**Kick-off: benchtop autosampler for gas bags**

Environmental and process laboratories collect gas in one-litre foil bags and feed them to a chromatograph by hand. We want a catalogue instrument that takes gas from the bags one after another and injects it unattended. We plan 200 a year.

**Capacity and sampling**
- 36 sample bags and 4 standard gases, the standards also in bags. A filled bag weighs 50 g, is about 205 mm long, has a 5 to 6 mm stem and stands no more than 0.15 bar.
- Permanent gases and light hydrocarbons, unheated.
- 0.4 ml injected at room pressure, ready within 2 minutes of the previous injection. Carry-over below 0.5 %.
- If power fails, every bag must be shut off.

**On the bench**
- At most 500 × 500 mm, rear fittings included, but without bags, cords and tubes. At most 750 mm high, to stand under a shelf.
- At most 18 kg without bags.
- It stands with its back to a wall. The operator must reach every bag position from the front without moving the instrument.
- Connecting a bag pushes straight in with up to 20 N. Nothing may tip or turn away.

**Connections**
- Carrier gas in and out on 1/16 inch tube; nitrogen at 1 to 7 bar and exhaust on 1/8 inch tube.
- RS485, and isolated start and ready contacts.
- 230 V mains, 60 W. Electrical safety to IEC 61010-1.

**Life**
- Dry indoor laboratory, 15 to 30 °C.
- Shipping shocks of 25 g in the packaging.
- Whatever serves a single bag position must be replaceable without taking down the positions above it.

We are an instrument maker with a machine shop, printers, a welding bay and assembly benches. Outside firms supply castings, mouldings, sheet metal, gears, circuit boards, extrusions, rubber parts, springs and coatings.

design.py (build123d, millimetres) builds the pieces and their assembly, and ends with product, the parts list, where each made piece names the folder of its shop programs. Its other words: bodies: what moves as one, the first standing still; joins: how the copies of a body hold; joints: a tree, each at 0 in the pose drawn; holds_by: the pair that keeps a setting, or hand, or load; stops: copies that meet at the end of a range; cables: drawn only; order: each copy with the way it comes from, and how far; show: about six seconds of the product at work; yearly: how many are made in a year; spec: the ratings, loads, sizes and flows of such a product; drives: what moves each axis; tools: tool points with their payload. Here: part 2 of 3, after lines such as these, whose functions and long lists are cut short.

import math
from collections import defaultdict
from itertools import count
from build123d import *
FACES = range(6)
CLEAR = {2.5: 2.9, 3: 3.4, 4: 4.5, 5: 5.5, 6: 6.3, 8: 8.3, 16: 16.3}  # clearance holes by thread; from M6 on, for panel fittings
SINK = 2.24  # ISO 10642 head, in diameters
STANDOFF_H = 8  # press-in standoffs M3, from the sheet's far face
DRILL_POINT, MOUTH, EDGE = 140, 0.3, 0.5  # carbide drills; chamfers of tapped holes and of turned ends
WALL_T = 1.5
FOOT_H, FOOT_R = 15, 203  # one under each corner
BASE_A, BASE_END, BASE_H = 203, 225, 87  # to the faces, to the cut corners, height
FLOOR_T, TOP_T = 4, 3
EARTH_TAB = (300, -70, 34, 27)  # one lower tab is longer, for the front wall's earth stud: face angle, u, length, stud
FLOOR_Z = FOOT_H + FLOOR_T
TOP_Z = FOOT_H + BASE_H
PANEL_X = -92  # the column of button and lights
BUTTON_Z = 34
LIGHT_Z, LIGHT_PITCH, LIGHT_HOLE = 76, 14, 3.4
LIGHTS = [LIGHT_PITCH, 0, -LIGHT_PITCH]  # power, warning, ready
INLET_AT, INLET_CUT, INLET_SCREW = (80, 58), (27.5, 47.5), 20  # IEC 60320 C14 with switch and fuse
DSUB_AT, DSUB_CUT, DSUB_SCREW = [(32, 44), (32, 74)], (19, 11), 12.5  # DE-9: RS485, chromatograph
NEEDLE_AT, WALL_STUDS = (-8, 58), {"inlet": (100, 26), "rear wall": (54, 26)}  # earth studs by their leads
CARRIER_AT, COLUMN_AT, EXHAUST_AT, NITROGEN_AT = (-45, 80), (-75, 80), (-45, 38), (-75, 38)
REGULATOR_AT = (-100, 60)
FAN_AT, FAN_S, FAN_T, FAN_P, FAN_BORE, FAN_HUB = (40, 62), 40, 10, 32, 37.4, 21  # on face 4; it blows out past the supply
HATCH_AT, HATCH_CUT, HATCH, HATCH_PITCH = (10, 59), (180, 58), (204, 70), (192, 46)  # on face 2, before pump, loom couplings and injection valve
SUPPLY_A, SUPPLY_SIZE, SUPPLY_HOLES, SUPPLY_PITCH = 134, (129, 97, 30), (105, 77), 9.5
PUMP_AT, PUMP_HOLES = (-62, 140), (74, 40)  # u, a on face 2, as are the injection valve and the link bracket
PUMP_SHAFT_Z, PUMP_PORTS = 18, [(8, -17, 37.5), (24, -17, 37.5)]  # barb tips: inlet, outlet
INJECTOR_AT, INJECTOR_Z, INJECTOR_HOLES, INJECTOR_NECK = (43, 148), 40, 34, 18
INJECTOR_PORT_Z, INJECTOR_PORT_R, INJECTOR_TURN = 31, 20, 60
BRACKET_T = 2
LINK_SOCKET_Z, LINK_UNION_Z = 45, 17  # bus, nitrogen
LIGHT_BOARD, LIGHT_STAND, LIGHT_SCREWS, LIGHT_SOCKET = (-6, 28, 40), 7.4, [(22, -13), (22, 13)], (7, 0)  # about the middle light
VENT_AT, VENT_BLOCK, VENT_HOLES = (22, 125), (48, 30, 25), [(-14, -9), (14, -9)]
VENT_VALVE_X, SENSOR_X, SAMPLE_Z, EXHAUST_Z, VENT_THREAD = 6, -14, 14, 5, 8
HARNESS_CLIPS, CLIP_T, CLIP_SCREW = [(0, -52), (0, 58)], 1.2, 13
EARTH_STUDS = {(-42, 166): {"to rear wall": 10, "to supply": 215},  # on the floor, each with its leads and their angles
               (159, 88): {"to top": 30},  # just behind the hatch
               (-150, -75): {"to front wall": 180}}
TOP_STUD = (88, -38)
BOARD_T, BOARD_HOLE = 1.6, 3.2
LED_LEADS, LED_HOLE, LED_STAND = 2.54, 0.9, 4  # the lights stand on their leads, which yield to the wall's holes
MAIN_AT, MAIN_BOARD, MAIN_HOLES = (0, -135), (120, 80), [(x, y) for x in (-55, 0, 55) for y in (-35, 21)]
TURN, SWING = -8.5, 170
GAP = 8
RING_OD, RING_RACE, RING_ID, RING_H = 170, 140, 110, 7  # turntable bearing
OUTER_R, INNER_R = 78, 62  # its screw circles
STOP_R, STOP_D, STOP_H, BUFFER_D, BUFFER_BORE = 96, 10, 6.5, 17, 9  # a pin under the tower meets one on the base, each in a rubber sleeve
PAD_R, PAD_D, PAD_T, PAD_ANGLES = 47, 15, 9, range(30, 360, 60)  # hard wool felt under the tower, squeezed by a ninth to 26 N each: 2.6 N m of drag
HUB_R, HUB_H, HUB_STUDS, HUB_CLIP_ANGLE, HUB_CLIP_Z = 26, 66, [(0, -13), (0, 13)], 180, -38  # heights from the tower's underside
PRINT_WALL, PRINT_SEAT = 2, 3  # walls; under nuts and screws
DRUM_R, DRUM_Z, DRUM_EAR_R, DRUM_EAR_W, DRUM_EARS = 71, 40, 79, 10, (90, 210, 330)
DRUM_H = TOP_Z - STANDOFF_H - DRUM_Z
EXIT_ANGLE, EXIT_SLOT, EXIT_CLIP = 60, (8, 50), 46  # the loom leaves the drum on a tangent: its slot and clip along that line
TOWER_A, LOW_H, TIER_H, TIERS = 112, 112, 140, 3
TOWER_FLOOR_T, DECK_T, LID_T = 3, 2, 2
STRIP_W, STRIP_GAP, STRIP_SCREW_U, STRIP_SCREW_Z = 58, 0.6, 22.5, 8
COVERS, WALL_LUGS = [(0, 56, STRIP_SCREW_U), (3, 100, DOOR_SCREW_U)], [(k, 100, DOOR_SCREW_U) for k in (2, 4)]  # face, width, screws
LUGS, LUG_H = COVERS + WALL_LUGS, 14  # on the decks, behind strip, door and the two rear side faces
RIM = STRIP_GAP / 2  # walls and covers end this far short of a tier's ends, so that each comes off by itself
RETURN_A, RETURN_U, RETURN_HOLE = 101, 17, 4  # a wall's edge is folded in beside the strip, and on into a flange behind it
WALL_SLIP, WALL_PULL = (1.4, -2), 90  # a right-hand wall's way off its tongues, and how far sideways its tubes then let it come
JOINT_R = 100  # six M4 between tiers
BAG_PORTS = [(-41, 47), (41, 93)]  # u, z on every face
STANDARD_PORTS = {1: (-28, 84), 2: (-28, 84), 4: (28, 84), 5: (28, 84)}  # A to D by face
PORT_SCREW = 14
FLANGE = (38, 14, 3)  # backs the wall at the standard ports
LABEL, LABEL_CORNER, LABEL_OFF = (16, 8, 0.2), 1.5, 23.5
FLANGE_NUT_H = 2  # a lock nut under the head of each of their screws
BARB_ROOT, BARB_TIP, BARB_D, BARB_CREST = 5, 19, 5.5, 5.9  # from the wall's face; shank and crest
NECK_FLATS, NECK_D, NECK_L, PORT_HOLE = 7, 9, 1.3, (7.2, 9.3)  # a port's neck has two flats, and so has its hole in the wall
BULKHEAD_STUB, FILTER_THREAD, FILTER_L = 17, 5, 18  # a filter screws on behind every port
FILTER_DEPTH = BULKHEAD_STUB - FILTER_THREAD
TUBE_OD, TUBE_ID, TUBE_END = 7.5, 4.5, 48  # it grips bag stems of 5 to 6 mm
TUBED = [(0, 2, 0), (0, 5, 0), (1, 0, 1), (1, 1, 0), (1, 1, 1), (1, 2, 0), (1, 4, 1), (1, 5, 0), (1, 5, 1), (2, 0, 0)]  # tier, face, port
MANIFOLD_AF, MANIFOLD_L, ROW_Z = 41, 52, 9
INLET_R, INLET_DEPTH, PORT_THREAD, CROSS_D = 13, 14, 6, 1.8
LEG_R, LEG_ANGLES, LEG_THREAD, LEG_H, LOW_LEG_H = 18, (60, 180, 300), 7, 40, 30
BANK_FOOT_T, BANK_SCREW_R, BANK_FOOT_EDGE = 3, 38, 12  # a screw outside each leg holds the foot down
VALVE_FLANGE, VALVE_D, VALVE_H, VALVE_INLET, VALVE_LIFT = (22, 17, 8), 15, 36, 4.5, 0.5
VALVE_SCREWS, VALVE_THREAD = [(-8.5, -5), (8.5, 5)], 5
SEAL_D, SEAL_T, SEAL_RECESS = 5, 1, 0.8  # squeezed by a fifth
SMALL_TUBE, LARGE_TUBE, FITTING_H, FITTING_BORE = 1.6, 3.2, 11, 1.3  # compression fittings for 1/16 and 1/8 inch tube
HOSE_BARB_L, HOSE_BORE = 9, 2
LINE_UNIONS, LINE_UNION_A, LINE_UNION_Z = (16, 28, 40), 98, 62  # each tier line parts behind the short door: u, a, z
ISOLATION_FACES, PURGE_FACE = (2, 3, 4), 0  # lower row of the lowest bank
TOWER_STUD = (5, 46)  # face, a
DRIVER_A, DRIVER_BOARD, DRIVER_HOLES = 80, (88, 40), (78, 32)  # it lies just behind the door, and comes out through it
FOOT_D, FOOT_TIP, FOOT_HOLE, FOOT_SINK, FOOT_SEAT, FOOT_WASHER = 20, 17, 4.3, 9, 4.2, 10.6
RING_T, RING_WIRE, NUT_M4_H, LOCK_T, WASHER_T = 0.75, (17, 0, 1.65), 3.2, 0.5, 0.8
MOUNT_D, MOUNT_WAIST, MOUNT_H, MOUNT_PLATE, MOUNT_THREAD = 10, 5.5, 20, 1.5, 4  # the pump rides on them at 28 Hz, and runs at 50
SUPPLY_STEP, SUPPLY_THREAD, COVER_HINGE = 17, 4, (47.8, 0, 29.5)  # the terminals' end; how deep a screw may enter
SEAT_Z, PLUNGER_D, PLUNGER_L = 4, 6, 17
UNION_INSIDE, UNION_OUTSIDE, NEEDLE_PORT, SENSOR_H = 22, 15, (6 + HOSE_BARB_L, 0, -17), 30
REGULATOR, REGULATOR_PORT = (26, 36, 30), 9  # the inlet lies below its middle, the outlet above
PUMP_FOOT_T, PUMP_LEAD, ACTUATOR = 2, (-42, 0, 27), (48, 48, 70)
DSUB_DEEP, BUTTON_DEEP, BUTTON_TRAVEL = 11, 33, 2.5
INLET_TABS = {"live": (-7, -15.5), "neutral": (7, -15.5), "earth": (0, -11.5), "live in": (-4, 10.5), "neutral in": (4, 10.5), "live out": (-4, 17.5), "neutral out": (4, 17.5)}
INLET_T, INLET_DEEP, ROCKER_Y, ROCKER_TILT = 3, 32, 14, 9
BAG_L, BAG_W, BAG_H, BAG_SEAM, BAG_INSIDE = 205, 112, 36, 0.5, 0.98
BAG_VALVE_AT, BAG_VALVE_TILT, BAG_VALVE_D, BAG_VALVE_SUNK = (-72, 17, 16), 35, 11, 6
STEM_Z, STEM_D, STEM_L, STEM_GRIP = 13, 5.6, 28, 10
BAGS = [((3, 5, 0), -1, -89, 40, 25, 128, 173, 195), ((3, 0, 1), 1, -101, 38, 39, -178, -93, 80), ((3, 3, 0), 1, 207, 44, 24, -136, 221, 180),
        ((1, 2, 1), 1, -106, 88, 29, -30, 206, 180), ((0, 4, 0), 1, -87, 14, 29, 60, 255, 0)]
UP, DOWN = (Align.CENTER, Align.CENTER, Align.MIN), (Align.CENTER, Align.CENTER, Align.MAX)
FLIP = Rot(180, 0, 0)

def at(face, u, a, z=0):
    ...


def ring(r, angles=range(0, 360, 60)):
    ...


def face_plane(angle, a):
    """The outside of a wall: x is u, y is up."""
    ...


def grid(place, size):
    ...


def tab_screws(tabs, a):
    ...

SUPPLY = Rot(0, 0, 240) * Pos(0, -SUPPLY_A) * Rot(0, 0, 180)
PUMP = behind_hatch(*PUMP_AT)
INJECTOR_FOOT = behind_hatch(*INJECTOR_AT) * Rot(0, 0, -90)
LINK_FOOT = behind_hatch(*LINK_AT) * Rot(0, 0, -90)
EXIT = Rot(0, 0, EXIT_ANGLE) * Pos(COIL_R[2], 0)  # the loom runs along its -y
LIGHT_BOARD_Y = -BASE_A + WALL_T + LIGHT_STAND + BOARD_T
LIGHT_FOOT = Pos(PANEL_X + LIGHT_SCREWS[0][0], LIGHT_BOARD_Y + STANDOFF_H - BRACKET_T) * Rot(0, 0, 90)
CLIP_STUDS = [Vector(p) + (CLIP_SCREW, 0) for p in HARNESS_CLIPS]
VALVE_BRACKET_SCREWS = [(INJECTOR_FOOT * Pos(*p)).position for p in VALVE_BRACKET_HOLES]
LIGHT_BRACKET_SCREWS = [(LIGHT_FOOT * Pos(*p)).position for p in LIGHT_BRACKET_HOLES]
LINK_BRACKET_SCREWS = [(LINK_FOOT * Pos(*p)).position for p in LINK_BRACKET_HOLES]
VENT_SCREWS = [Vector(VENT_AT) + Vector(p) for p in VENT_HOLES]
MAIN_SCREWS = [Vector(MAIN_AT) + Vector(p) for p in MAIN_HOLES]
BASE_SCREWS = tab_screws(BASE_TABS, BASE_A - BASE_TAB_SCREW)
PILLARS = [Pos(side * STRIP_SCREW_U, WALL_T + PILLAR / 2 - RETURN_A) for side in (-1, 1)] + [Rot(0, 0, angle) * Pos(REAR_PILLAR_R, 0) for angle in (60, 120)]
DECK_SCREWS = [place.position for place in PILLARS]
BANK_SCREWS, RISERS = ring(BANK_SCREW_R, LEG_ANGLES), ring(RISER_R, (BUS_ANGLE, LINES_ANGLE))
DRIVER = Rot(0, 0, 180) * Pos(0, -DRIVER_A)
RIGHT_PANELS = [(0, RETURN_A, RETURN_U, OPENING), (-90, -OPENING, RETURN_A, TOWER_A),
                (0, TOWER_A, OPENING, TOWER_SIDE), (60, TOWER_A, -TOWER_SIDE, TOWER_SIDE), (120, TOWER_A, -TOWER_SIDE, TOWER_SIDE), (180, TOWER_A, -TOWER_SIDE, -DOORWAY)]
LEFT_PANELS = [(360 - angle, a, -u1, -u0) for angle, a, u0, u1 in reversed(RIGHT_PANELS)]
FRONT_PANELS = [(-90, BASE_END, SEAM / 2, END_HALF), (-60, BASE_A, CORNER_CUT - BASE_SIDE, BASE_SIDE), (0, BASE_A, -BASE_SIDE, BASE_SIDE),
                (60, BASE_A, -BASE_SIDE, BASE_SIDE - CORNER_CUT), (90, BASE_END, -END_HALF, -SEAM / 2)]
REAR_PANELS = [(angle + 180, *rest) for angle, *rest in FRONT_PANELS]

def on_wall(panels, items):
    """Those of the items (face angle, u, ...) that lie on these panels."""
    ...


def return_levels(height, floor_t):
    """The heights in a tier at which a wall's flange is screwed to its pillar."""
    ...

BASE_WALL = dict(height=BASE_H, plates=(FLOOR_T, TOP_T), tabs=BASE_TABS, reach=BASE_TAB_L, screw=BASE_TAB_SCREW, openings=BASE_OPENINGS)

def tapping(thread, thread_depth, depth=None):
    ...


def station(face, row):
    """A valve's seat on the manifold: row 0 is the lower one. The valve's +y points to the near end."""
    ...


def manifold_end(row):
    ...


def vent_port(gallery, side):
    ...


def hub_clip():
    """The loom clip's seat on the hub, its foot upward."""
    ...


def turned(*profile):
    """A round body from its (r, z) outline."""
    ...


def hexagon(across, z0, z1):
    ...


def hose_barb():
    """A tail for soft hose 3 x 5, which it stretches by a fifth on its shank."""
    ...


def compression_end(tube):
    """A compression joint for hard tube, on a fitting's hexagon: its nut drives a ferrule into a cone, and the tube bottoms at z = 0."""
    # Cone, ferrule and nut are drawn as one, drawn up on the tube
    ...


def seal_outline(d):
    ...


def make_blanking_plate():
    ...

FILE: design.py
def make_valve():
    """Gas comes in beside the seat; the coil lifts the plunger off the orifice against its spring."""
    top = SEAT_Z + PLUNGER_L + VALVE_LIFT
    with BuildPart() as valve:
        add(make_blanking_plate())
        add(turned((0, VALVE_FLANGE[2]), (VALVE_D / 2, VALVE_FLANGE[2]), (VALVE_D / 2, VALVE_H - 3), (2.5, VALVE_H - 3), (2, VALVE_H), (0, VALVE_H)))
        add(turned((0, 0), (0.6, 0), (0.6, SEAT_Z), (1.3, SEAT_Z), (1.3, SEAT_Z - 1), (5.8, SEAT_Z - 1), (5.8, SEAT_Z + 2), (PLUNGER_D / 2 + 0.05, SEAT_Z + 2), (PLUNGER_D / 2 + 0.05, top), (0, top)), mode=Mode.SUBTRACT)
        with Locations((0, VALVE_INLET)):
            Cylinder(CROSS_D / 2, SEAT_Z, align=UP, mode=Mode.SUBTRACT)
    return valve.part


def make_valve_plunger():
    with BuildPart() as plunger:
        with Locations((0, 0, SEAT_Z)):
            Cylinder(PLUNGER_D / 2, PLUNGER_L, align=UP)
    return plunger.part


def make_valve_seal():
    """It comes in its valve or blanking plate, held in the recess by two nibs."""
    with BuildPart() as seal:
        with BuildSketch():
            add(seal_outline(SEAL_D))
            with Locations((0, VALVE_INLET / 2)), GridLocations(SEAL_D - 0.2, 0, 2, 1):
                Circle(0.5)
        extrude(amount=SEAL_T)
        with Locations((0, 0), (0, VALVE_INLET)):
            Hole(1.1)
    return seal.part


def make_port_plug():
    # Plugs, fittings, relief valve and sensor seal on a captive gasket under their hexagon, which is drawn as part of it
    with BuildPart() as plug:
        add(hexagon(7, 0, 3))
        add(turned((0, -4), (2.1, -4), (2.5, -3.6), (2.5, -0.8), (2, -0.8), (2, 0), (0, 0)))
    return plug.part


def make_barb_fitting():
    with BuildPart() as fitting:
        add(make_port_plug())
        with Locations((0, 0, 3)):
            add(hose_barb())
        Hole(HOSE_BORE / 2)
    return fitting.part


def make_tube_fitting(tube):
    with BuildPart() as fitting:
        add(make_port_plug())
        Hole(FITTING_BORE / 2)
        with Locations((0, 0, 3)):
            add(compression_end(tube))
    return fitting.part


def make_line_union():
    with BuildPart() as union:
        add(hexagon(7, -3, 3))
        Hole(FITTING_BORE / 2)
        with Locations(Pos(0, 0, 3), FLIP * Pos(0, 0, 3)):
            add(compression_end(SMALL_TUBE))
    return union.part


def make_bulkhead():
    """The flange bears on the wall's outside at z = 0. The barb grips the port tube harder than a bag's stem does; the stub takes a lock nut and the filter.
    The neck's two flats lie in the wall and bear 0.4 N m, four times what the hose or the filter asks."""
    shank, crest = BARB_D / 2, BARB_CREST / 2
    with BuildPart() as bulkhead:
        add(turned((0, -BULKHEAD_STUB), (2.5, -BULKHEAD_STUB), (3, EDGE - BULKHEAD_STUB), (3, 0), (6.2, 0), (6.2, 1.8), (5.4, 2.8), (3.5, 3), (3.3, BARB_ROOT),
                   (shank, BARB_ROOT), (shank, 12), (crest, 12), (shank, 16), (2.1, BARB_TIP), (0, BARB_TIP)))
        with BuildSketch():
            Circle(NECK_D / 2)
            Rectangle(NECK_FLATS, 2 * NECK_D, mode=Mode.INTERSECT)
        extrude(amount=-NECK_L)
        Hole(HOSE_BORE / 2)
    return bulkhead.part


def make_union(tube):
    """Bulkhead union with a ferrule nut at each end."""
    with BuildPart() as union:
        add(turned((0, -14), (3, -14), (3, -11), (4, -11), (4, 0), (3, 0), (3, 8), (0, 8)))
        for across, z0, z1 in ((12, 0, 4), (6.9, 7, UNION_OUTSIDE), (6.9, -UNION_INSIDE, -14)):
            add(hexagon(across, z0, z1))
        Hole(tube / 2)
    return union.part


def make_needle_valve():
    """Its body bears on the wall's inside at z = 0."""
    with BuildPart() as valve:
        Box(12, 12, 24, align=DOWN)
        Cylinder(4, 9, align=UP)
        for side in (-1, 1):
            with Locations(Pos(6 * side, 0, NEEDLE_PORT[2]) * Rot(0, 90 * side, 0)):
                add(hose_barb())
        with Locations(Pos(NEEDLE_PORT) * Rot(0, 90, 0)):
            Hole(HOSE_BORE / 2)
        add(turned((0, -15), (2.55, -15), (2.55, -7), (1.55, -7), (1.55, 9), (0, 9)), mode=Mode.SUBTRACT)
    return valve.part


def make_needle_knob():
    return turned((0, -14.95), (2.5, -14.95), (2.5, -7.05), (1.5, -7.05), (1.5, 10), (3.3, 10), (3.3, 20), (2.8, 20.5), (0, 20.5))


def make_filter():
    """It screws by hand onto a bulkhead's stub, and ends in a compression joint."""
    # The gasket that the stub's end bears on and the frit behind it are drawn as part of the body
    length = FILTER_L - (FITTING_H - 3)
    with BuildPart() as body:
        add(hexagon(10, 0, length))
        Hole(FITTING_BORE / 2)
        Cylinder(6 / 2, FILTER_THREAD, align=UP, mode=Mode.SUBTRACT)  # M6
        with Locations((0, 0, length)):
            add(compression_end(SMALL_TUBE))
    return body.part


def regulator_port(side):
    return Pos(0, side * REGULATOR_PORT, -REGULATOR[2]) * FLIP


def relief_seat():
    return Pos(0, REGULATOR[1] / 2, -REGULATOR[2] / 2) * Rot(-90, 0, 0)


def make_regulator():
    """Its body bears on the wall's inside at z = 0; a cap seals the setting. The relief valve stands in a second outlet."""
    with BuildPart() as body:
        Box(*REGULATOR, align=DOWN)
        add(turned((0, 0), (8, 0), (8, 7), (6, 7), (6, 8), (7, 8), (7, 15), (6.5, 15.5), (0, 15.5)))
        for side, tube in ((-1, LARGE_TUBE), (1, SMALL_TUBE)):
            with Locations(regulator_port(side)):
                add(hexagon(8, 0, 3))
                Cylinder(FITTING_BORE / 2, REGULATOR[2] + 2, mode=Mode.SUBTRACT)
                with Locations((0, 0, 3)):
                    add(compression_end(tube))
        with Locations(relief_seat()):
            add(tapping(5, PORT_THREAD, REGULATOR[1] / 2 - REGULATOR_PORT), mode=Mode.SUBTRACT)
    return body.part


def make_relief_valve():
    with BuildPart() as valve:
        add(make_port_plug())
        add(hexagon(10, 0, 5))
        add(turned((0, 5), (4.8, 5), (4.8, 15), (4, 16), (0, 16)))
        Cylinder(1.25, 20, mode=Mode.SUBTRACT)
        with Locations(Pos(0, 0, 12.5) * Rot(0, 90, 0)):
            Cylinder(1.25, 10, mode=Mode.SUBTRACT)
    return valve.part


def make_clip(d):
    # The band's two legs lie on each other and are drawn as one
    with BuildPart() as clip:
        with BuildSketch(Plane.XZ):
            Rectangle(CLIP_SCREW + 5, 2 * CLIP_T, align=(Align.MIN, Align.MIN))
            with Locations((0, d / 2 + CLIP_T)):
                Circle(d / 2 + CLIP_T)
                Circle(d / 2, mode=Mode.SUBTRACT)
        extrude(amount=5, both=True)
        with Locations((CLIP_SCREW, 0)):
            Hole(4.4 / 2)
    return clip.part


def make_pressure_sensor():
    with BuildPart() as sensor:
        add(make_port_plug())
        add(hexagon(12, 0, 6))
        add(turned((0, 6), (5.5, 6), (5.5, SENSOR_H - 5), (3, SENSOR_H - 4), (2.5, SENSOR_H), (0, SENSOR_H)))
        Cylinder(0.7, 8, mode=Mode.SUBTRACT)
    return sensor.part


def make_pump():
    """Foot, crankcase, head and motor; the shaft lies along x. The head and its four screws look along -y, at the hatch."""
    with BuildPart() as pump:
        with BuildSketch():
            RectangleRounded(PUMP_HOLES[0] + 12, PUMP_HOLES[1] + 12, 4)
            with GridLocations(*PUMP_HOLES, 2, 2):
                Circle(CLEAR[4] / 2, mode=Mode.SUBTRACT)
        extrude(amount=PUMP_FOOT_T)
        with Locations((16, -5)):
            Box(28, 38, 32, align=UP)
        with BuildSketch(Plane.XZ.offset(24)), Locations((16, PUMP_SHAFT_Z)):
            RectangleRounded(32, 28, 3)
        extrude(amount=12)
        with BuildSketch(Plane.XZ.offset(36)), Locations((16, PUMP_SHAFT_Z)), GridLocations(24, 20, 2, 2):
            Circle(2.25)
        extrude(amount=2.5)
        with BuildSketch(Plane.YZ.offset(2)), Locations((0, PUMP_SHAFT_Z)):
            Circle(13.5)
        extrude(amount=PUMP_LEAD[0] - 2)
        for x, y, z in PUMP_PORTS:
            with Locations(Pos(x, y - HOSE_BARB_L, z) * Rot(-90, 0, 0)):
                Box(7, 11, 8, align=DOWN)
                add(hose_barb())
                Cylinder(HOSE_BORE / 2, HOSE_BARB_L, align=UP, mode=Mode.SUBTRACT)
        with Locations(Pos(0, 0, PUMP_SHAFT_Z) * Rot(0, 90, 0)):
            add(turned((0, -20), (1.55, -20), (1.55, 10), (10, 10), (10, 27), (7, 27), (7, 30), (0, 30)), mode=Mode.SUBTRACT)
    return pump.part


def make_pump_eccentric():
    with BuildPart() as eccentric:
        add(turned((0, -19.95), (1.5, -19.95), (1.5, 28), (0, 28)))
        with Locations((-1.5, 0, 12)):
            Cylinder(5, 8, align=UP)
        with Locations((0, 0, 20)), Locations(Rot(0, 0, -90)):
            Cylinder(9, 6.9, arc_size=180, align=(Align.CENTER, Align.MIN, Align.MIN))  # counterweight
    return eccentric.part


def make_mount_socket():
    floor = MOUNT_H - MOUNT_THREAD
    with BuildPart() as socket:
        add(hexagon(MOUNT_D, MOUNT_H - MOUNT_PLATE, MOUNT_H))
        with Locations((0, 0, MOUNT_H)):
            Cylinder(3.1, MOUNT_H - floor + 1, align=DOWN)
            Hole(4 / 2, MOUNT_THREAD)
    return socket.part


def make_mount_stud():
    with BuildPart() as stud:
        add(hexagon(MOUNT_D, 0, MOUNT_PLATE))
        add(turned((0, 0), (2, 0), (2, -9.5), (1.5, -10), (0, -10)))
    return stud.part


def make_mount_rubber():
    top, pocket = MOUNT_H - MOUNT_PLATE, MOUNT_H - MOUNT_THREAD - 1
    r, waist = MOUNT_D / 2, MOUNT_WAIST / 2
    return turned((3.1, top), (r, top), (r, 14.5), (waist, 12), (waist, 4), (r, MOUNT_PLATE), (0, MOUNT_PLATE), (0, pocket), (3.1, pocket))


def injector_port(k):
    return Pos(0, 0, INJECTOR_PORT_Z) * Rot(0, 0, 60 * k) * Rot(0, 90, 0)


def make_injection_valve():
    """The geared actuator lies behind z = 0, the six-port head before it. All six ports have a nut and ferrule for 1/16 inch tube."""
    with BuildPart() as valve:
        with BuildSketch():
            RectangleRounded(*ACTUATOR[:2], 4)
        extrude(amount=-ACTUATOR[2])
        with GridLocations(INJECTOR_HOLES, INJECTOR_HOLES, 2, 2):
            Hole(4 / 2, 8)
        add(turned((0, 0), (INJECTOR_NECK / 2, 0), (INJECTOR_NECK / 2, 22), (12, 22), (12, 39), (11, 40), (0, 40)))
        with Locations(*[injector_port(k) for k in range(6)]):
            add(hexagon(6.35, 11, INJECTOR_PORT_R))
            Cylinder(0.5, INJECTOR_PORT_R, align=UP, mode=Mode.SUBTRACT)
            with Locations((0, 0, INJECTOR_PORT_R)):
                Hole(SMALL_TUBE / 2, 12)
        add(turned((0, 2), (2.55, 2), (2.55, 25), (5.03, 25), (5.03, 37), (2.55, 37), (2.55, 40), (0, 40)), mode=Mode.SUBTRACT)
    return valve.part


def make_injection_rotor():
    with BuildPart() as rotor:
        add(turned((0, 2.05), (2.5, 2.05), (2.5, 25.05), (5, 25.05), (5, 36.95), (2.5, 36.95), (2.5, 41), (0, 41)))
        with BuildSketch(Plane.XY.offset(INJECTOR_PORT_Z - 0.5)):
            for start in (60, 180, 300):  # three grooves, each joining two ports
                SlotArc(Edge.make_circle(4.9, start_angle=start, end_angle=start + INJECTOR_TURN), 1.4)
        extrude(amount=1, mode=Mode.SUBTRACT)
        with BuildSketch(Plane.XY.offset(41)):
            SlotCenterPoint((0, 3), (0, 0), 5)  # pointer
        extrude(amount=2)
    return rotor.part


def supply_terminal(k):
    return Vector((SUPPLY_SIZE[0] - SUPPLY_STEP) / 2, 3 + (k + 0.5) * SUPPLY_PITCH - SUPPLY_SIZE[1] / 2, 19.5)


def make_supply():
    length, width, height = SUPPLY_SIZE
    with BuildPart() as supply:
        Box(length, width, SUPPLY_THREAD + 1, align=UP)
        with Locations((-SUPPLY_STEP / 2, 0)):
            Box(length - SUPPLY_STEP, width, height, align=UP)
        with Locations(*[supply_terminal(k) for k in range(7)]):
            Cylinder(3.3, 2.5, align=DOWN)
        with Locations(supply_terminal(3) + (-1, 0, -2.5)):
            Box(15, 7 * SUPPLY_PITCH, 17, align=DOWN)
        with Locations(*[supply_terminal(k - 0.5) + (-1, 0, -5) for k in range(8)]):
            Box(15, 1.5, 21)
        with GridLocations(*SUPPLY_HOLES, 2, 2):
            Cylinder(1.5, SUPPLY_THREAD, align=UP, mode=Mode.SUBTRACT)
        with BuildSketch(Plane.XY.offset(height)), Locations((-SUPPLY_STEP / 2, 0)), GridLocations(8, 44, 12, 2):
            Rectangle(3, 36)  # vents
        extrude(amount=-1, mode=Mode.SUBTRACT)
    return supply.part


def make_terminal_cover():
    (x, _, z), end = COVER_HINGE, SUPPLY_SIZE[0] / 2
    with BuildPart() as lid:
        with BuildSketch(Plane.XZ.offset(-supply_terminal(3).Y)):
            Polygon((x, z), (x, z - 1.2), (end - 1.2, z - 1.2), (end - 1.2, z - 7), (end, z - 7), (end, z), align=None)
        extrude(amount=3.5 * SUPPLY_PITCH + 0.75, both=True)
    return lid.part


def make_mains_inlet():
    with BuildPart() as inlet:
        with BuildSketch():
            Polygon((-15.5, -25.7), (15.5, -25.7), (25, -2), (25, 2), (15.5, 25.7), (-15.5, 25.7), (-25, 2), (-25, -2), align=None)
        extrude(amount=INLET_T)
        with BuildSketch():
            RectangleRounded(INLET_CUT[0] - 0.4, INLET_CUT[1] - 0.4, 2.3)
        extrude(amount=-24)
        with BuildSketch(Plane.XY.offset(INLET_T)), Locations((0, -13.5)):
            Polygon((-12.3, -8.3), (12.3, -8.3), (12.3, 3.3), (7.3, 8.3), (-7.3, 8.3), (-12.3, 3.3), align=None)
        extrude(amount=-16.5, mode=Mode.SUBTRACT)
        with Locations((0, 0, 1.5)), Locations(*list(INLET_TABS.values())[:3]):
            Box(2, 4, 15.5, align=DOWN)
        with Locations((0, 0, -INLET_DEEP)), Locations(*INLET_TABS.values()):
            Box(0.8, 4.8, 9, align=UP)
        with Locations((0, ROCKER_Y, INLET_T)):
            Box(19.2, 13, 18, mode=Mode.SUBTRACT)
        with BuildSketch(Plane.XY.offset(INLET_T)):
            Rectangle(24, 8)  # fuse drawer
            Rectangle(23, 7, mode=Mode.SUBTRACT)
        extrude(amount=-1.5, mode=Mode.SUBTRACT)
        with Locations((0, 0, INLET_T)), GridLocations(2 * INLET_SCREW, 0, 2, 1):
            CounterSinkHole(CLEAR[3] / 2, 3 * SINK / 2, counter_sink_angle=90)
    return inlet.part


def make_mains_rocker():
    with BuildPart() as rocker:
        with BuildSketch(Plane.XZ):
            Polygon((-8.8, 3.2), (0, 1.8), (8.8, 3.2), (8.2, -3), (-8.2, -3), align=None)
        extrude(amount=6.45, both=True)
    return rocker.part


def make_data_socket():
    """DE-9, its flange on the wall's inside at z = 0."""
    with BuildPart() as socket:
        with BuildSketch():
            RectangleRounded(31, 12.5, 1)
        extrude(amount=-4)
        with BuildSketch() as shell:
            Trapezoid(16.5, 8, 80)
            fillet(shell.vertices(), 2)
        extrude(amount=6)
        Box(15, 8, DSUB_DEEP, align=DOWN)
        with Locations(*[((k - 4) * 1.38, 1.42 if k % 2 else -1.42, 6) for k in range(9)]):
            Hole(0.5, 5)
        with GridLocations(2 * DSUB_SCREW, 0, 2, 1):
            Hole(1.5)
    return socket.part


def make_jack_screw():
    with BuildPart() as screw:
        add(hexagon(4.75, 0, 4.8))
        Cylinder(1.5, 6, align=DOWN)
        with Locations((0, 0, 4.8)):
            Hole(1.4, 4)
    return screw.part


def make_button_body():
    with BuildPart() as body:
        add(turned((0, -26), (7, -26), (7, -15), (8, -15), (8, 0), (9, 0), (9, 1.2), (8.2, 2), (7.2, 2), (7.2, 1.7), (6.1, 1.7), (6.1, -1), (6.9, -1), (6.9, -3 - BUTTON_TRAVEL), (0, -3 - BUTTON_TRAVEL)))
        with Locations((0, 0, -BUTTON_DEEP)), Locations((-4, 0), (0, 0), (4, 0), (0, -4), (0, 4)):
            Box(0.5, 2.8, 7, align=UP)
    return body.part


def make_button():
    return turned((0, -3), (6.8, -3), (6.8, -1), (6, -1), (6, 2), (5.7, 2.3), (0, 2.3))


def make_light():
    with BuildPart() as led:
        Cylinder(1.9, 1, align=UP)
        Cylinder(1.5, 5.2, align=UP)
        fillet(led.edges().sort_by(Axis.Z)[-1], 1.3)
        with GridLocations(LED_LEADS, 0, 2, 1):
            Cylinder(0.4, LED_STAND + 3, align=DOWN)
    return led.part


def make_fan_frame():
    with BuildPart() as frame:
        with BuildSketch():
            RectangleRounded(FAN_S, FAN_S, 3.4)
            Circle(FAN_BORE / 2, mode=Mode.SUBTRACT)
            with GridLocations(FAN_P, FAN_P, 2, 2):
                Circle(3.5 / 2, mode=Mode.SUBTRACT)
        extrude(amount=FAN_T)
        with BuildSketch():
            Circle(FAN_HUB / 2)
            with PolarLocations(14.5, 3, -90):
                Rectangle(9.5, 3.8)
        extrude(amount=2)
        Cylinder(1.5, 8, align=UP)
    return frame.part


def make_fan_rotor():
    with BuildPart() as rotor:
        with PolarLocations(13.8, 7), Locations(Pos(0, 0, 6) * Rot(40, 0, 0)):
            Box(8, 9, 0.8)
        add(turned((1.55, 2.4), (FAN_HUB / 2, 2.4), (FAN_HUB / 2, 9.5), (0, 9.5), (0, 8.05), (1.55, 8.05)))
    return rotor.part


def bag_point(u, v):
    """The upper skin of a filled bag, u along it and v across from -1 to 1: its sides and ends draw in, and the foil puckers near the seams."""
    swell = ((1 - abs(u) ** 3) * (1 - abs(v) ** 2.5)) ** 0.7
    pucker = 1 + 0.13 * v * v * math.sin(13 * u + 3 * v) + 0.1 * u ** 4 * math.cos(9 * v)
    return Vector(BAG_L / 2 * u * (1 - 0.1 * (1 - v * v)), BAG_W / 2 * v * (1 - 0.08 * (1 - u * u)), BAG_SEAM + BAG_H * swell * pucker)


def bag_valve_seat(side):
    x, y, z = BAG_VALVE_AT
    return Pos(x, side * y, z) * Rot(0, -BAG_VALVE_TILT, 0)


def pillow(size):
    skin = Face.make_surface_from_array_of_points([[bag_point(i / 12, j / 7) * size for i in range(-12, 13)] for j in range(-7, 8)])
    with BuildPart() as part:
        extrude(skin, amount=2 * BAG_H, dir=(0, 0, -1))
        split(bisect_by=Plane.XY)
        mirror(about=Plane.XY)
    return part.part


def make_bag():
    with BuildPart() as bag:
        add(pillow(1))
        add(pillow(BAG_INSIDE), mode=Mode.SUBTRACT)
        with Locations(bag_valve_seat(-1), bag_valve_seat(1)), Locations((0, 0, -BAG_VALVE_SUNK)):
            Cylinder(BAG_VALVE_D / 2, 30, align=UP, mode=Mode.SUBTRACT)
    return bag.part


def make_bag_valve():
    r = BAG_VALVE_D / 2
    with BuildPart() as valve:
        add(turned((0, -BAG_VALVE_SUNK), (r, -BAG_VALVE_SUNK), (r, 22), (6.2, 22), (7, 26), (8, 26), (8, 28.5), (7.5, 29), (0, 29)))
        with Locations(Pos(0, 0, STEM_Z) * Rot(0, 90, 0)):
            Cylinder(STEM_D / 2, STEM_L, align=UP)
            Cylinder(1.5, STEM_L, align=UP, mode=Mode.SUBTRACT)
        Cylinder(2.5, 2 * (STEM_Z + 2), mode=Mode.SUBTRACT)
    return valve.part


def tube_bend(bend, length):
    radius = length / math.radians(bend)
    return Pos(radius, 0, BARB_TIP) * Rot(0, bend, 0) * Pos(-radius, 0, 0)


def make_bag_tube(bend, length):
    end = tube_bend(bend, length)
    with BuildPart() as tube:
        with BuildLine() as path:
            Line((0, 0, BARB_ROOT), (0, 0, BARB_TIP))
            TangentArc((0, 0, BARB_TIP), end.position, tangent=(0, 0, 1))
            Line(end.position, (end * Pos(0, 0, STEM_GRIP)).position)
        with BuildSketch(Plane.XY.offset(BARB_ROOT)):
            Circle(TUBE_OD / 2)
            Circle(TUBE_ID / 2, mode=Mode.SUBTRACT)
        sweep(path=path.wire())
    return tube.part


# ---------------------------------------------------------------- putting it together

PLACES, BODY_OF, LEADS = defaultdict(list), {}, {}
JOINS, JOINTS, DRIVES, STOPS = [], [], [], []
BACK = (0, 0, -1)


def xyz(vector):
    return [round(v, 3) + 0 for v in vector]


def point(place, *p):
    return (place * Pos(*p)).position


def heading(place, way):
    return point(place, way) - place.position


def place_of(name):
    piece, _, number = name.rpartition("-")
    return PLACES[piece][int(number) - 1]


def last(piece):
    return f"{piece}-{len(PLACES[piece])}"


class Bench:
    """A run of assembly steps. Places are given in its frame, and ways in each piece's own coordinates."""

    def __init__(self, body, frame=Pos()):
        self.body, self.frame, self.steps = body, frame, []

    def copy(self, piece, place):
        PLACES[piece].append(self.frame * place)
        BODY_OF[last(piece)] = self.body
        return last(piece)

    def fit(self, piece, *places, way=(0, 0, 1), travel=30, then=None, join=None, unit=()):
        """then: a second move on the way out. unit: the other parts of a bought unit, each a name or (name, offset)."""
        ways = defaultdict(list)
        for place in places:
            put = [self.copy(piece, place)] + [self.copy(part, place) if isinstance(part, str) else self.copy(part[0], place * part[1]) for part in unit]
            ways[tuple(xyz(heading(self.frame * place, way)))] += put
            if join:
                JOINS.append([put[0], *join])
        for along, put in ways.items():
            self.steps.append({"put": put, "path": [xyz(Vector(along) * travel), xyz(then)]} if then else {"put": put, "from": list(along), "travel": travel})
        return last(piece)

    def aside(self):
        return Bench(self.body, self.frame)

    def take(self, name, bench, way=(0, 0, 1), travel=150, path=None):
        """path: several moves on the way out, in place of way and travel."""
        moves = {"path": [xyz(heading(bench.frame, move)) for move in path]} if path else {"from": xyz(heading(bench.frame, way)), "travel": travel}
        self.steps += [{"group": name, "steps": bench.steps}, {"put": ["@" + name], **moves}]


def axis(name, kind, fixed, moving, span=None, along=(0, 0, 1), through=(0, 0, 0), drive=None, **more):
    """Gives the copy "moving" a body and a joint of its own."""
    place = place_of(moving)
    BODY_OF[moving] = name
    JOINTS.append({"name": name, "type": kind, "on": BODY_OF[fixed], "moves": name, "at": xyz(point(place, through)), "axis": xyz(heading(place, along)), **({"range": span} if span else {}), **more})
    if kind == "slide":
        STOPS.extend({"joint": name, "at": end, "between": [moving, fixed]} for end in span)
    if drive:
        DRIVES.append({"joint": name, "by": [fixed, moving], **drive})


def over(places, z):
    return [Pos(Vector(p) + (0, 0, z)) for p in places]


def under(places, z):
    return [place * FLIP for place in over(places, z)]


def on_face(face, a, u=0, z=0):
    return face_plane(60 * face, a).location * Pos(u, z)


def fit_valve(bench, name, seat):
    """A solenoid valve with its captive face seal; without a name, a blanking plate."""
    if name:
        valve = bench.fit("Valve", seat, unit=["Valve plunger", "Valve seal"], travel=40)
        axis(name, "slide", valve, last("Valve plunger"), [0, VALVE_LIFT], drive={"rated": 3, "peak": 4, "speed": 25})
    else:
        bench.fit("Blanking plate", seat, unit=["Blanking seal"])
    bench.fit("Valve screw", *[seat * Pos(*p, VALVE_FLANGE[2]) for p in VALVE_SCREWS], travel=45)


def fit_locked(bench, screw, d, *seats):
    """Screws on wave washers, where they are shaken or knocked."""
    bench.fit(f"Wave washer M{d}", *seats)
    bench.fit(screw, *[seat * Pos(0, 0, LOCK_T) for seat in seats])


def fit_earth(bench, sheet, t, far_face, leads):
    """A pressed-in stud with a nut on a toothed washer, and its ring terminals under a second pair. The washer's seat is masked from anodising."""
    bench.fit("Stud", far_face, way=BACK, join=(sheet, "press"))
    bench.fit("Toothed washer", far_face * Pos(0, 0, t))
    bench.fit("Nut M4", far_face * Pos(0, 0, t + LOCK_T))
    seat = far_face * Pos(0, 0, t + LOCK_T + NUT_M4_H)
    for k, (name, angle) in enumerate(leads.items()):
        LEADS[name] = bench.fit("Earth tab" if name == "to top" else "Ring terminal", seat * Pos(0, 0, k * RING_T) * Rot(0, 0, angle))
    bench.fit("Toothed washer", seat * Pos(0, 0, len(leads) * RING_T))
    bench.fit("Nut M4", seat * Pos(0, 0, len(leads) * RING_T + LOCK_T))


def fit_stop(bench, seat, t):
    """A pin that hangs from a plate of that thickness."""
    pin = bench.fit("Stop pin", seat, way=BACK)
    fit_locked(bench, "Button screw M4x8", 4, seat * Pos(0, 0, t))
    bench.fit("Buffer", seat, way=BACK, join=(pin, "press"))  # stretched over the pin


def fit_loom_clip(bench, seat, t, from_behind=False):
    """On a printed wall of that thickness; the screw comes from the side that is open."""
    faces = [seat * Pos(CLIP_SCREW, 0, 2 * CLIP_T), seat * Pos(CLIP_SCREW, 0, -t) * FLIP]
    head, nut = reversed(faces) if from_behind else faces
    bench.fit("Loom clip", seat, travel=12)
    bench.fit("Button screw M4x12", head, travel=14)
    bench.fit("Lock nut M4", nut, travel=10)


def begin_wall(bench, piece, place, panels, spec, nut):
    half = bench.aside()
    name = half.fit(piece, place)
    holes = tab_screws(on_wall(panels, spec["tabs"]), panels[1][1] - spec["screw"])
    open_side = heading(half.frame, at((panels[0][0] + panels[-1][0]) / 120, 0, -1.2 * panels[1][1]))
    for seats in (over(holes, spec["plates"][0] + WALL_T), under(holes, spec["height"] - spec["plates"][1] - WALL_T)):
        half.fit(nut, *seats, travel=8, then=open_side, join=(name, "press"))
    return half, name

def build_base():
    base = Bench("base")
    floor = base.fit("Base floor", Pos(0, 0, FOOT_H))
    base.fit("Standoff", *over(MAIN_SCREWS, FOOT_H), way=BACK, join=(floor, "press"))
    base.fit("Stud", *over(CLIP_STUDS, FOOT_H), way=BACK, join=(floor, "press"))
    for place, leads in EARTH_STUDS.items():
        fit_earth(base, floor, FLOOR_T, Pos(*place, FOOT_H), leads)
    base.fit("Foot", *over(ring(FOOT_R), FOOT_H), way=BACK, unit=["Foot washer"])
    base.fit("Button screw M4x10", *under(ring(FOOT_R), FOOT_H - FOOT_SEAT))  # they bear on rubber and go in with thread lock, which is no piece here
    supply = base.fit("Supply", Pos(0, 0, FLOOR_Z) * SUPPLY, unit=["Terminal cover"], travel=90)
    axis("terminal cover", "hinge", supply, last("Terminal cover"), [0, 95], along=(0, -1, 0), through=COVER_HINGE, holds_by=[supply, last("Terminal cover")])
    fit_locked(base, "Button screw M3x8", 3, *under(grid(SUPPLY, SUPPLY_HOLES), FOOT_H))
    base.fit("Main board", Pos(*MAIN_AT, FOOT_H + STANDOFF_H), travel=90)
    base.fit("Button screw M3x6", *over(MAIN_SCREWS, FOOT_H + STANDOFF_H + BOARD_T))

    base.fit("Mount rubber", *under(grid(PUMP, PUMP_HOLES), FLOOR_Z + MOUNT_H), way=BACK, unit=["Mount socket", "Mount stud"])
    fit_locked(base, "Button screw M4x8", 4, *under(grid(PUMP, PUMP_HOLES), FOOT_H))
    pump = base.fit("Pump", Pos(0, 0, FLOOR_Z + MOUNT_H) * PUMP, unit=[("Pump eccentric", Pos(0, 0, PUMP_SHAFT_Z) * Rot(0, 90, 0))], travel=90)
    axis("pump", "hinge", pump, last("Pump eccentric"), drive={"rated": 0.02, "peak": 0.04, "speed": 18000})
    base.fit("Lock nut M4", *over(grid(PUMP, PUMP_HOLES), FLOOR_Z + MOUNT_H + PUMP_FOOT_T), travel=70)

    foot = Pos(0, 0, FLOOR_Z) * INJECTOR_FOOT
    head = foot * Pos(0, 0, INJECTOR_Z) * Plane.YZ.location
    base.fit("Valve bracket", foot, travel=90)
    base.fit("Button screw M4x6", *over(VALVE_BRACKET_SCREWS, FLOOR_Z + BRACKET_T))
    injector = base.fit("Injection valve", head, way=(0, 1, 0), unit=["Injection rotor"], travel=90)
    axis("injection", "hinge", injector, last("Injection rotor"), [0, INJECTOR_TURN], drive={"rated": 1, "peak": 1.5, "speed": 240})
    base.fit("Button screw M4x8", *[head * place for place in over(grid(Pos(), (INJECTOR_HOLES, INJECTOR_HOLES)), BRACKET_T)], travel=12)

    socket, union = (Pos(0, 0, FLOOR_Z + z) * LINK_FOOT * Plane.YZ.location for z in (LINK_SOCKET_Z, LINK_UNION_Z))
    link = base.aside()
    link.fit("Link bracket", Pos(0, 0, FLOOR_Z) * LINK_FOOT)
    link.fit("Data socket", socket * Rot(0, 0, 90), way=BACK)
    link.fit("Jack screw", *[socket * Pos(0, y, BRACKET_T) for y in (-DSUB_SCREW, DSUB_SCREW)])
    link.fit("Carrier union", union * Pos(0, 0, BRACKET_T))
    link.fit("Panel nut M8", union * FLIP)
    base.take("link bracket", link, travel=90)
    base.fit("Button screw M3x6", *over(LINK_BRACKET_SCREWS, FLOOR_Z + BRACKET_T), travel=6)

    vent = Bench("base", Pos(*VENT_AT, FLOOR_Z))
    vent.fit("Vent block", Pos())
    vent.fit("Tube fitting", vent_port(0, 1))
    vent.fit("Barb fitting", vent_port(0, -1), vent_port(1, 1))
    vent.fit("Exhaust fitting", vent_port(1, -1))
    vent.fit("Pressure sensor", Pos(SENSOR_X, VALVE_INLET, VENT_BLOCK[2]))
    fit_valve(vent, "vent", Pos(VENT_VALVE_X, 0, VENT_BLOCK[2]))
    base.take("vent block", vent, travel=90)
    base.fit("Button screw M4x10", *under(VENT_SCREWS, FOOT_H))
    base.fit("Clip", *over(HARNESS_CLIPS, FLOOR_Z))
    base.fit("Washer M4", *over(CLIP_STUDS, FLOOR_Z + 2 * CLIP_T))
    base.fit("Lock nut M4", *over(CLIP_STUDS, FLOOR_Z + 2 * CLIP_T + WASHER_T))

    rim = Bench("base", Pos(0, 0, FOOT_H))
    front, front_wall = begin_wall(rim, "Base wall front", Pos(), FRONT_PANELS, BASE_WALL, "Press nut M3")
    front.frame = Pos()
    angle, u, _, stud = EARTH_TAB
    fit_earth(front, front_wall, WALL_T, Rot(0, 0, angle) * Pos(u, stud - BASE_A, FLOOR_Z), {"front wall": 45})
    seat = on_face(0, BASE_A, PANEL_X, BUTTON_Z)
    button = front.fit("Button body", seat, unit=["Button"], travel=40)
    axis("button", "slide", button, last("Button"), [0, BUTTON_TRAVEL], along=BACK, holds_by=[button, last("Button")])  # it latches a little short of its full stroke
    front.fit("Panel nut M16", seat * Pos(0, 0, -WALL_T) * FLIP, travel=40)
    base.take("front wall", front, travel=100)

    rear, rear_wall = begin_wall(rim, "Base wall rear", Pos(), REAR_PANELS, BASE_WALL, "Press nut M3")
    rear.frame = Pos()
    inside = Pos(0, 0, -WALL_T) * FLIP
    for lead, place in WALL_STUDS.items():
        fit_earth(rear, rear_wall, WALL_T, on_face(3, BASE_A, *place) * FLIP, {lead: 180})
    seat = on_face(3, BASE_A, *INLET_AT)
    inlet = rear.fit("Mains inlet", seat, unit=[("Mains rocker", Pos(0, ROCKER_Y, INLET_T - 1) * Rot(0, -ROCKER_TILT, 0))], travel=40)
    axis("mains switch", "hinge", inlet, last("Mains rocker"), [0, 2 * ROCKER_TILT], along=(0, 1, 0), holds_by=[inlet, last("Mains rocker")])
    rear.fit("Sunk screw M3x10", *[seat * Pos(u, 0, INLET_T) for u in (-INLET_SCREW, INLET_SCREW)])
    rear.fit("Lock nut M3", *[seat * Pos(u, 0) * inside for u in (-INLET_SCREW, INLET_SCREW)])
    rear.fit("Data socket", *[on_face(3, BASE_A - WALL_T, *p) for p in DSUB_AT], way=BACK)
    rear.fit("Jack screw", *[on_face(3, BASE_A, u + du, z) for u, z in DSUB_AT for du in (-DSUB_SCREW, DSUB_SCREW)])
    for piece, places in (("Carrier union", (CARRIER_AT, COLUMN_AT)), ("Gas union", (EXHAUST_AT, NITROGEN_AT))):
        rear.fit(piece, *[on_face(3, BASE_A, *p) for p in places])
        rear.fit("Panel nut M8", *[on_face(3, BASE_A, *p) * inside for p in places])
    needle = rear.fit("Needle valve", on_face(3, BASE_A - WALL_T, *NEEDLE_AT), way=BACK, unit=["Needle knob"])
    axis("flow", "hinge", needle, last("Needle knob"), [-4 * 360, 4 * 360], holds_by=[needle, last("Needle knob")])  # a screw of eight turns, whose small rise is left out
    rear.fit("Panel nut M8", on_face(3, BASE_A, *NEEDLE_AT))
    seat = on_face(3, BASE_A - WALL_T, *REGULATOR_AT)
    regulator = rear.aside()
    regulator.fit("Regulator", seat)
    regulator.fit("Relief valve", seat * relief_seat())
    rear.take("regulator", regulator, way=at(3, 0, -1), travel=30)
    rear.fit("Panel nut M16", on_face(3, BASE_A, *REGULATOR_AT))
    hatch = on_face(2, BASE_A, *HATCH_AT)
    rear.fit("Press nut M3", *[hatch * place * inside for place in over(grid(Pos(), HATCH_PITCH), 0)], travel=5, join=(rear_wall, "press"))
    seat = on_face(4, BASE_A, *FAN_AT)
    fan = rear.fit("Fan frame", seat * inside, unit=["Fan rotor"])
    axis("fan", "hinge", fan, last("Fan rotor"), drive={"rated": 0.0005, "peak": 0.001, "speed": 36000})
    rear.fit("Button screw M3x16", *[seat * place for place in over(grid(Pos(), (FAN_P, FAN_P)), 0)])
    rear.fit("Lock nut M3", *[seat * inside * place for place in over(grid(Pos(), (FAN_P, FAN_P)), FAN_T)])
    base.take("rear wall", rear, travel=100)
    base.fit("Sunk screw M3x8", *under(BASE_SCREWS, FOOT_H))

    lights = base.aside()
    board = on_face(0, -LIGHT_BOARD_Y, PANEL_X, LIGHT_Z)
    holder = lights.fit("Light bracket", Pos(0, 0, FLOOR_Z) * LIGHT_FOOT)
    lights.fit("Standoff", *[board * place for place in over(LIGHT_SCREWS, -STANDOFF_H)], way=BACK, join=(holder, "press"))
    lights.fit("Light board", board)
    lights.fit("Light", *[board * Pos(0, y, BOARD_T + LED_STAND) for y in LIGHTS], join=("Light board-1", "solder"))
    lights.fit("Button screw M3x6", *[board * place for place in over(LIGHT_SCREWS, BOARD_T)])
    base.take("lights", lights, path=[(0, 4, 0), (0, 0, 90)])
    base.fit("Button screw M3x6", *over(LIGHT_BRACKET_SCREWS, FLOOR_Z + BRACKET_T))

    # The loom's tails are led out through the hatch as the swivel comes down, and are coupled there: bus plug, earth receptacle and two tube nuts
    base.take("swivel", build_swivel(), travel=90)
    base.fit("Sunk screw M3x8", *over(BASE_SCREWS, TOP_Z))
    base.fit("Button screw M5x12", *under(ring(OUTER_R), FOOT_H))
    base.fit("Hatch", hatch)
    base.fit("Button screw M3x6", *[hatch * place for place in over(grid(Pos(), HATCH_PITCH), WALL_T)])
    return base.steps


def build_swivel():
    """Base top, bearing, the lowest tier's frame and the loom are built on the bench, where the coil is wound in full view before its drum goes on."""
    top = Bench("base")
    plate = top.fit("Base top", Pos(0, 0, TOP_Z - TOP_T))
    top.fit("Standoff", *under(ring(DRUM_EAR_R, DRUM_EARS), TOP_Z), way=BACK, join=(plate, "press"))
    fit_earth(top, plate, TOP_T, Pos(*TOP_STUD, TOP_Z) * FLIP, {"top": 350, "to tower": 285})
    fit_stop(top, Pos(-STOP_R, 0, TOP_Z) * FLIP, TOP_T)
    top.fit("Bearing outer ring", Pos(0, 0, TOP_Z), unit=[("Bearing inner ring", Rot(0, 0, TURN))])
    BODY_OF["Bearing inner ring-1"] = "tower"
    top.fit("Post", *over(ring(OUTER_R), FLOOR_Z), way=BACK)
    top.fit("Sunk screw M5x20", *over(ring(OUTER_R), TOP_Z + RING_H))
    top.steps += stack_tier(0)
    top.fit("Loom drum", Pos(0, 0, DRUM_Z), way=BACK, travel=90)
    top.fit("Button screw M3x8", *under(ring(DRUM_EAR_R, DRUM_EARS), DRUM_Z + DRUM_H - PRINT_SEAT))
    fit_loom_clip(top, EXIT * Pos(0, -EXIT_CLIP, DRUM_Z + PRINT_WALL), PRINT_WALL, from_behind=True)
    return top


def tier_frame(tier):
    """Tier 0 is the short one."""
    return Pos(0, 0, TOP_Z + GAP + (LOW_H + (tier - 1) * TIER_H if tier else 0)) * Rot(0, 0, TURN)


def tier_sizes(tier):
    """Its height, and its floor's thickness."""
    return (TIER_H, DECK_T) if tier else (LOW_H, TOWER_FLOOR_T)


def bank_z(tier):
    return MANIFOLD_L / 2 + BANK_FOOT_T + (DECK_T + LEG_H if tier else TOWER_FLOOR_T + LOW_LEG_H)


def ports_of(tier):
    return [(k, *port) for k in FACES for port in BAG_PORTS] if tier else [(k, *port) for k, port in STANDARD_PORTS.items()]


def port_place(tier, face, row):
    return tier_frame(tier) * on_face(face, TOWER_A, *(BAG_PORTS[row] if tier else STANDARD_PORTS[face]))


def valves_of(tier):
    """The valves' names by face and row; bag ports count from the front face's upper one."""
    if tier:
        return {(k, row): f"port {tier}-{(2 * k + row - 1) % 12 + 1}" for k in FACES for row in (0, 1)}
    return {**{(k, 1): f"port {letter}" for k, letter in zip(STANDARD_PORTS, "ABCD")}, **{(k, 0): f"tier {n}" for n, k in enumerate(ISOLATION_FACES, 1)}, (PURGE_FACE, 0): "purge"}


def build_bank(tier):
    """Its tubes are cut to length and made fast in their fittings here, before the legs go on; only their far ends are joined in the tower."""
    bank, valves = Bench("tower", tier_frame(tier) * Pos(0, 0, bank_z(tier))), valves_of(tier)
    bank.fit("Manifold", Pos())
    inlets = {(k, row): Pos(at(k, 0, INLET_R)) * manifold_end(row) for k in FACES for row in (0, 1)}
    bank.fit("Tube fitting", manifold_end(0), *[place for key, place in inlets.items() if key in valves])
    if not tier:
        bank.fit("Port plug", *[place for key, place in inlets.items() if key not in valves])
    bank.fit("Leg" if tier else "Short leg", *[Pos(p) * manifold_end(0) for p in ring(LEG_R, LEG_ANGLES)], travel=20)
    sole = (DECK_T if tier else TOWER_FLOOR_T) - bank_z(tier)
    bank.fit("Bank foot", Pos(0, 0, sole), way=BACK)
    bank.fit("Sunk screw M3x8", *under(ring(LEG_R, LEG_ANGLES), sole))
    for key in inlets:
        fit_valve(bank, valves.get(key), station(*key))
    return bank


def fit_lug_nuts(bench, plate, place=Pos()):
    seats = [place * on_face(face, TOWER_A - WALL_T - DECK_T, side * u, STRIP_SCREW_Z) * FLIP for face, _, u in LUGS for side in (-1, 1)]
    bench.fit("Press nut M3", *seats, travel=5, join=(plate, "press"))


def fit_ports(bench, sheet, tier, seats):
    """The wall keys each port by its neck. Its lock nut bears on a wave washer, which takes up the plastic's creep."""
    if not tier:
        bench.fit("Port flange", *[seat * Pos(0, 0, -WALL_T) * FLIP for seat in seats], travel=20)
        screws = [seat * Pos(u, 0) for seat in seats for u in (-PORT_SCREW, PORT_SCREW)]
        bench.fit("Flange nut", *screws)
        bench.fit("Flange screw", *[place * Pos(0, 0, FLANGE_NUT_H) for place in screws])
    bench.fit("Bulkhead", *seats)
    backs = [seat * Pos(0, 0, -WALL_T - (0 if tier else FLANGE[2])) * FLIP for seat in seats]
    bench.fit("Wave washer M6", *backs, travel=18)
    bench.fit("Bulkhead nut", *[back * Pos(0, 0, LOCK_T) for back in backs], travel=18)
    bench.fit("Filter", *[seat * Pos(0, 0, -FILTER_DEPTH) * FLIP for seat in seats], travel=8)
    bench.fit("Label", *[seat * Pos(0, LABEL_OFF if tier else -LABEL_OFF) for seat in seats], join=(sheet, "glue"))


def stack_tier(tier):
    """A tier's floor takes its board, its bank and four pillars on the bench, and is then screwed onto what lies below."""
    frame, (height, t) = tier_frame(tier), tier_sizes(tier)
    tower, tub = Bench("tower", frame), Bench("tower", frame)
    floor = tub.fit("Tier floor" if tier else "Tower floor", Pos())
    tub.fit("Standoff", *over(grid(DRIVER, DRIVER_HOLES), 0), way=BACK, join=(floor, "press"))
    tub.fit("Press nut M4", *under(BANK_SCREWS, 0), travel=5, join=(floor, "press"))
    if tier:
        fit_lug_nuts(tub, floor)
        tub.fit("Grommet", *over(RISERS, t))
    else:
        fit_earth(tub, floor, t, Rot(0, 0, 60 * TOWER_STUD[0]) * Pos(0, -TOWER_STUD[1]), {"tower": 0})
        tub.fit("Stud", *under(HUB_STUDS, t), way=BACK, join=(floor, "press"))
        tub.fit("Loom hub", Pos(), way=BACK)
        tub.fit("Washer M4", *under(HUB_STUDS, -PRINT_SEAT), travel=HUB_H)
        tub.fit("Lock nut M4", *under(HUB_STUDS, -PRINT_SEAT - WASHER_T), travel=HUB_H)
        fit_loom_clip(tub, hub_clip(), PRINT_SEAT)
        tub.fit("Friction pad", *under(ring(PAD_R, PAD_ANGLES), 0), join=(floor, "glue"))
        fit_stop(tub, Pos(STOP_R, 0), t)
    tub.fit("Driver board", Pos(0, 0, STANDOFF_H) * DRIVER)
    tub.fit("Button screw M3x6", *over(grid(DRIVER, DRIVER_HOLES), STANDOFF_H + BOARD_T))
    tub.take(f"bank {tier}", build_bank(tier), travel=40)
    fit_locked(tub, "Button screw M4x10", 4, *over(BANK_SCREWS, t + BANK_FOOT_T))
    tub.fit("Pillar" if tier else "Short pillar", *[Pos(0, 0, t) * place for place in PILLARS])
    tub.fit("Sunk screw M2.5x10", *under(DECK_SCREWS, 0))
    tower.take(f"tier {tier}", tub, travel=30 if tier else HUB_H + 10)
    tower.fit("Button screw M4x8" if tier else "Button screw M5x10", *over(ring(JOINT_R if tier else INNER_R), t), travel=height)
    return tower.steps


def roof_tier(tier):
    height, tower = TIER_H if tier else LOW_H, Bench("tower", tier_frame(tier))
    upside_down = Pos(0, 0, height) * Rot(0, 180, 0)
    top = tower.aside()
    roof = top.fit("Tier roof", upside_down)
    fit_lug_nuts(top, roof, upside_down)
    top.fit("Press nut M4", *under(ring(JOINT_R), height - DECK_T), travel=5, join=(roof, "press"))
    tower.take(f"roof {tier}", top, travel=30)
    if tier == TIERS:
        tower.fit("Lid", Pos(0, 0, height))
    tower.fit("Sunk screw M2.5x10", *over(DECK_SCREWS, height + (LID_T if tier == TIERS else 0)))
    return tower.steps


def fit_walls(tower, tier):
    """Each half comes in from its side, with its ports on it. Their tubes are joined to the filters while it stands WALL_PULL out."""
    height, t = tier_sizes(tier)
    upright, upside_down = Pos(0, 0, RIM), Pos(0, 0, height - RIM) * Rot(0, 180, 0)
    for side, out, panels, place in (("right", 1, RIGHT_PANELS, upright), ("left", -1, LEFT_PANELS, upside_down if tier else upright)):
        half = tower.aside()
        name = half.fit("Tier wall" if tier else f"Low wall {side}", place)
        fit_ports(half, name, tier, [on_face(angle // 60, TOWER_A, u, z) for angle, u, z in on_wall(panels, [(60 * k, u, z) for k, u, z in ports_of(tier)])])
        tower.take(f"{side} wall {tier}", half, path=[(out * WALL_SLIP[0], WALL_SLIP[1], 0), (out * 2 * WALL_PULL, 0, 0)])
    tower.fit("Cover screw", *[on_face(face, TOWER_A, 0, height / 2) * place for face, _, u in WALL_LUGS for place in over(grid(Pos(), (2 * u, height - 2 * STRIP_SCREW_Z)), 0)])
    tower.fit("Button screw M3x8", *[on_face(0, RETURN_A, side * STRIP_SCREW_U, z) for side in (-1, 1) for z in return_levels(height, t)])


def close_tier(tier):
    """The bus is plugged in and the tier lines are passed down and joined while the frame stands open all round. Walls, strip and door follow."""
    height, tower = TIER_H if tier else LOW_H, Bench("tower", tier_frame(tier))
    if not tier:
        tower.fit("Line union", *[Pos(at(3, u, LINE_UNION_A, LINE_UNION_Z)) for u in LINE_UNIONS], way=at(3, 0, 1))
    fit_walls(tower, tier)
    middle = {face: on_face(face, TOWER_A - WALL_T, 0, height / 2) for face, *_ in COVERS}
    tower.fit("Strip" if tier else "Short strip", middle[0])
    if tier:
        door = tower.aside()
        fit_ports(door, door.fit("Door", middle[3]), tier, [on_face(3, TOWER_A, *port) for port in BAG_PORTS])
        tower.take(f"door {tier}", door, way=at(3, 0, 1), travel=30)
    else:
        tower.fit("Short door", middle[3])
    tower.fit("Cover screw", *[middle[face] * place for face, _, u in COVERS for place in over(grid(Pos(), (2 * u, height - 2 * STRIP_SCREW_Z)), WALL_T)])
    return tower.steps


def bulkhead_at(place):
    return f"Bulkhead-{min(range(len(PLACES['Bulkhead'])), key=lambda k: (PLACES['Bulkhead'][k].position - place.position).length) + 1}"


def hang_bags():
    tower = Bench("tower")
    for port in TUBED:
        tower.fit("Port tube", port_place(*port) * Pos(0, 0, BARB_ROOT), join=(bulkhead_at(port_place(*port)), "press"))
    for letter, (port, side, roll, bend, length, spin, twist, spare) in zip("ABCDE", BAGS):
        bag = Bench("tower", port_place(*port) * Rot(0, 0, roll))
        valve = tube_bend(bend, length) * Rot(0, 0, spin) * Pos(-STEM_Z, 0, STEM_L) * Rot(0, 90, 0)
        on_bag = Rot(0, 0, twist) * bag_valve_seat(side).inverse()
        bag.fit(f"Bag tube {letter}", Pos(), join=(bulkhead_at(port_place(*port)), "press"))
        bag.fit("Bag valve", valve, way=(-1, 0, 0), unit=[("Bag", on_bag), ("Bag valve", on_bag * bag_valve_seat(-side) * Rot(0, 0, spare))])
        tower.take(f"bag {letter}", bag, travel=40)
    return tower.steps


ORDER = build_base() + roof_tier(0)
ORDER += [step for tier in range(1, TIERS + 1) for step in stack_tier(tier) + roof_tier(tier)]
ORDER += [step for tier in range(TIERS + 1) for step in close_tier(tier)] + hang_bags()


# ---------------------------------------------------------------- tubes and cables

def run(body, corners, radius, frame=Pos()):
    """Points and directions along straight runs, their corners rounded with that radius where there is room."""
    points = [point(frame, Vector(p)) for p in corners]
    legs = [b - a for a, b in zip(points, points[1:])]
    ways = [leg.normalized() for leg in legs]
    tans = [0, *(math.tan(math.radians(a.get_angle(b)) / 2) for a, b in zip(ways, ways[1:])), 0]
    stations = [(points[0], ways[0])]
    for k in range(1, len(legs)):
        if tans[k] < 0.001:
            continue
        r = min(radius, legs[k - 1].length / (tans[k - 1] + tans[k]), legs[k].length / (tans[k] + tans[k + 1]))
        before, after = ways[k - 1], ways[k]
        stations.append((points[k] - before * r * tans[k], before))
        if tans[k] > 0.5:
            stations.append((points[k] + (after - before).normalized() * r * (math.hypot(1, tans[k]) - 1), (before + after).normalized()))
        stations.append((points[k] + after * r * tans[k], after))
    stations.append((points[-1], ways[-1]))
    kept = [here for here, before in zip(stations, [None] + stations) if not before or (here[0] - before[0]).length > 1]
    return [[body, xyz(p), xyz(way)] for p, way in kept[:-1] + stations[-1:]]


PTFE, WIDE_PTFE, STEEL_TUBE = (SMALL_TUBE, "white plastic"), (LARGE_TUBE, "white plastic"), (SMALL_TUBE, "stainless steel")  # bores of 1, 2 and 1 mm; every end has a nut and ferrule
HOSE = (5, "black rubber")  # soft FKM, 3 x 5, on barbs; only behind the loop
THREE_CORE, BUS, EARTH = (3, "black plastic"), (4.5, "grey plastic"), (2.5, "#9acd32 plastic")
SIGNAL, LIVE, NEUTRAL = (3.5, "grey plastic"), (2.2, "brown plastic"), (2.2, "blue plastic")


def cable(kind, *corners, body="base", frame=Pos(), radius=None):
    return {"d": kind[0], "finish": kind[1], "through": run(body, corners, radius or 5 * kind[0], frame)}
